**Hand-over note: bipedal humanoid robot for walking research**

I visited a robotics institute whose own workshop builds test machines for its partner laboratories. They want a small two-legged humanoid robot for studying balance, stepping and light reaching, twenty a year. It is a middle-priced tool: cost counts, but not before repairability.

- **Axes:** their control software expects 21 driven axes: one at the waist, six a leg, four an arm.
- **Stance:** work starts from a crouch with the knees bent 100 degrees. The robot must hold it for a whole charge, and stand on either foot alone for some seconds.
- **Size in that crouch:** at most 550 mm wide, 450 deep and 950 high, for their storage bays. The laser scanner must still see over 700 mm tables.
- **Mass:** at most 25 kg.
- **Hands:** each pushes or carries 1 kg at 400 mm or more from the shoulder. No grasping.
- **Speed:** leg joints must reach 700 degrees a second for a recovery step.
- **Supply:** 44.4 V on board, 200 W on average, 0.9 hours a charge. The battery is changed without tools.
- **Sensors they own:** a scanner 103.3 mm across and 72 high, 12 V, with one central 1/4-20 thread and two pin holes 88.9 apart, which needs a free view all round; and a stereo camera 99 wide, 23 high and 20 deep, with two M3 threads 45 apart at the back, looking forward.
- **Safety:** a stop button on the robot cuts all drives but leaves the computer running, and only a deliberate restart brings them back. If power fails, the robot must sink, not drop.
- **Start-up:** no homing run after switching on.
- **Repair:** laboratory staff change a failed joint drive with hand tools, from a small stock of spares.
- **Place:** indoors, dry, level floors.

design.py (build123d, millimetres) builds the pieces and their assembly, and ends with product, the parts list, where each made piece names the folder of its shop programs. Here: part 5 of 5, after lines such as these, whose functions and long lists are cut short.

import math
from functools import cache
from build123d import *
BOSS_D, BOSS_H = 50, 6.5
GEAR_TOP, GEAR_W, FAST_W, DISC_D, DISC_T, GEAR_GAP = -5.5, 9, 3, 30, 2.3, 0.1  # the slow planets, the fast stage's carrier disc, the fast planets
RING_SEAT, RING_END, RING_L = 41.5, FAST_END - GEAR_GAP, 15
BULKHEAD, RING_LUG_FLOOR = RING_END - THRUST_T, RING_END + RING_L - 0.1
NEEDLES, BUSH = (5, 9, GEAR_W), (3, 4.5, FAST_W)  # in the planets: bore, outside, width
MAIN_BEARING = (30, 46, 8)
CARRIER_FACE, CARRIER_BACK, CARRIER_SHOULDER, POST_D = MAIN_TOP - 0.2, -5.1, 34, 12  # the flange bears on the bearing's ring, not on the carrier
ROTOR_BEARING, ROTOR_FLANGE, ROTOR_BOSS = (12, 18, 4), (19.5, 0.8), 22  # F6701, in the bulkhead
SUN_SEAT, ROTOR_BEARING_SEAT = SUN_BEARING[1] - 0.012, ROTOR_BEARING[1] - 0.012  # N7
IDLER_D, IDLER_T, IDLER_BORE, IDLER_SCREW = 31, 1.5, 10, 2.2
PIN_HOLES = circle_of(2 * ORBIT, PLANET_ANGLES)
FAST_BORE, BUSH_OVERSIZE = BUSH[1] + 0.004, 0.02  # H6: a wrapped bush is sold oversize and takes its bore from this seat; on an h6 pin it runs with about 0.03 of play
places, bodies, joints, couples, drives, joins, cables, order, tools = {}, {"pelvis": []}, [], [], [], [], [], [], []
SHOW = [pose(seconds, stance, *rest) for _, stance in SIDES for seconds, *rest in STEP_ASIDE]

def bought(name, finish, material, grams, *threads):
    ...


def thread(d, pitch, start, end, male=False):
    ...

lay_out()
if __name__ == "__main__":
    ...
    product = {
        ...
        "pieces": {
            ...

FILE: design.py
            "Idler screw": bought("countersunk thread-forming screw 2.2 x 6 for plastics", "steel", "steel", 0.2, thread(IDLER_SCREW, -1, (0, 0, -1), (0, 0, -6), True)),
            "Lidar screw": bought("socket cap screw 1/4-20 x 1/2", "steel", "steel", 6, thread(6.35, 1.27, (0, 0, 0), (0, 0, -12.7), True)),
            "Countersunk screw M3x8": {"bought": "ISO10642 M3x8", "finish": "zinc steel"},
            "Countersunk screw M3x10": {"bought": "ISO10642 M3x10", "finish": "zinc steel"},
            "Countersunk screw M3x12": {"bought": "ISO10642 M3x12", "finish": "zinc steel"},
            "Countersunk screw M3x16": {"bought": "ISO10642 M3x16", "finish": "zinc steel"},
            "Countersunk screw M3x20": {"bought": "ISO10642 M3x20", "finish": "zinc steel"},
            "Countersunk screw M4x12": {"bought": "ISO10642 M4x12", "finish": "zinc steel"},
            "Countersunk screw M4x16": {"bought": "ISO10642 M4x16", "finish": "zinc steel"},
            "Screw M2x4": {"bought": "ISO4762 M2x4"},
            "Screw M2x5": {"bought": "ISO4762 M2x5"},
            "Screw M3x8": {"bought": "ISO4762 M3x8", "finish": "zinc steel"},
            "Screw M3x10": {"bought": "ISO4762 M3x10", "finish": "zinc steel"},
            "Screw M3x12": {"bought": "ISO4762 M3x12", "finish": "zinc steel"},
            "Screw M3x16": {"bought": "ISO4762 M3x16", "finish": "zinc steel"},
            "Screw M4x16": {"bought": "ISO4762 M4x16", "finish": "zinc steel"},
            "Button screw M3x12": {"bought": "ISO7380 M3x12", "finish": "zinc steel"},
            "Button screw M4x10": {"bought": "ISO7380 M4x10", "finish": "zinc steel"},
        },
        "bodies": bodies,
        "joins": joins,
        "joints": joints,
        "couples": couples,
        "drives": drives,
        "tools": tools,
        "balances": True,
        # Motor rail, 44.4 V 50 A: pack > its socket > main breaker > contactor > soft start switch > power board > five chains of 18 AWG with a CAN pair, each with a blade fuse of 15 A:
        #   waist, 2.6 A; each arm (shoulder pitch > shoulder roll > arm swing > elbow), 10.4 A; each leg (hip yaw > hip roll > hip pitch > knee > ankle roll > ankle pitch), 13.3 A.
        #   These are the sums of BUS_AMPS, with every joint at its peak torque. The brake chopper hangs on the waist's outlet, and takes what the pack refuses.
        #   The return runs from the power board by the return post to the pack's socket; converter and soft start switch each have a minus lead to the board.
        #   A chain parts at a coupling in each upper arm, thigh and shin, so that only a plug at the end of a single cable passes a slot.
        #   In each module the driver board feeds motor (8.6 A a phase rated, 18 A at the peak) and thermistor by the flat lead and its plug.
        #   Its encoder counts 46 turns of the rotor without power, and no joint needs more than 18. There are no friction brakes: whenever a driver is off, three transistors
        #   short its windings. A capacitor holds their gates on for half a minute after the rail has gone, and the robot sinks onto its knee buffers.
        # 12 V rail, 8 A: breaker > fuse 5 A > converter > computer (2.1 A), lidar interface and lidar (0.7 A), fan (0.1 A), and stop button > start button > contactor coil (0.25 A).
        #   The contactor holds itself in by its auxiliary contact, so after a stop only the start button brings the drives back; it closes with no current, and the soft start switch then ramps the rail.
        #   The stop button's second contact opens that switch, so either of the two cuts all drives. The computer stays on, and reads the rail's voltage from the drivers.
        # 5 V USB, from the computer: camera (0.4 A), inertial unit (0.06 A), CAN adapter (0.2 A), with a bus for each chain and one for the pack's cells and thermistor. The lidar speaks Ethernet.
        "cables": cables,
        "order": order,
        "show": SHOW,
        "tolerances": {
            "Module housing": {"general": "ISO 2768-mK", "datums": [[0, BOSS_D / 2 + 4, 0], [0, MAIN_BEARING[1] / 2, 0]],
                               "features": [{"at": [0, MAIN_BEARING[1] / 2, 0], "size": "H7", "ra": 0.8}, {"at": [0, RING_SEAT / 2, RING_END + RING_L / 2], "size": "H7", "position": 0.03},
                                            {"at": [0, ROTOR_BEARING_SEAT / 2, BULKHEAD - ROTOR_BEARING[2] / 2], "size": "JS7", "position": 0.03, "ra": 0.8}]},
            "Planet carrier": {"general": "ISO 2768-mK", "datums": [[POST_D / 2 + 1, 0, CARRIER_FACE], [0, MAIN_BEARING[0] / 2, 0]],
                               "features": [{"at": [x, y, 0], "size": "H7", "position": 0.02} for x, y in PIN_HOLES]},
            "Fast planet": {"general": "ISO 2768-mK", "datums": [[0, BUSH[1], 0], [0, FAST_BORE / 2, FAST_W / 2]], "features": [{"at": [0, FAST_BORE / 2, FAST_W / 2], "size": "JS6", "ra": 0.8}]},
        },
        "spec": {"grams": 18000, "size": [479, 383, 854], "volts": 44.4, "watts": 200, "run_hours": 0.9},
    }
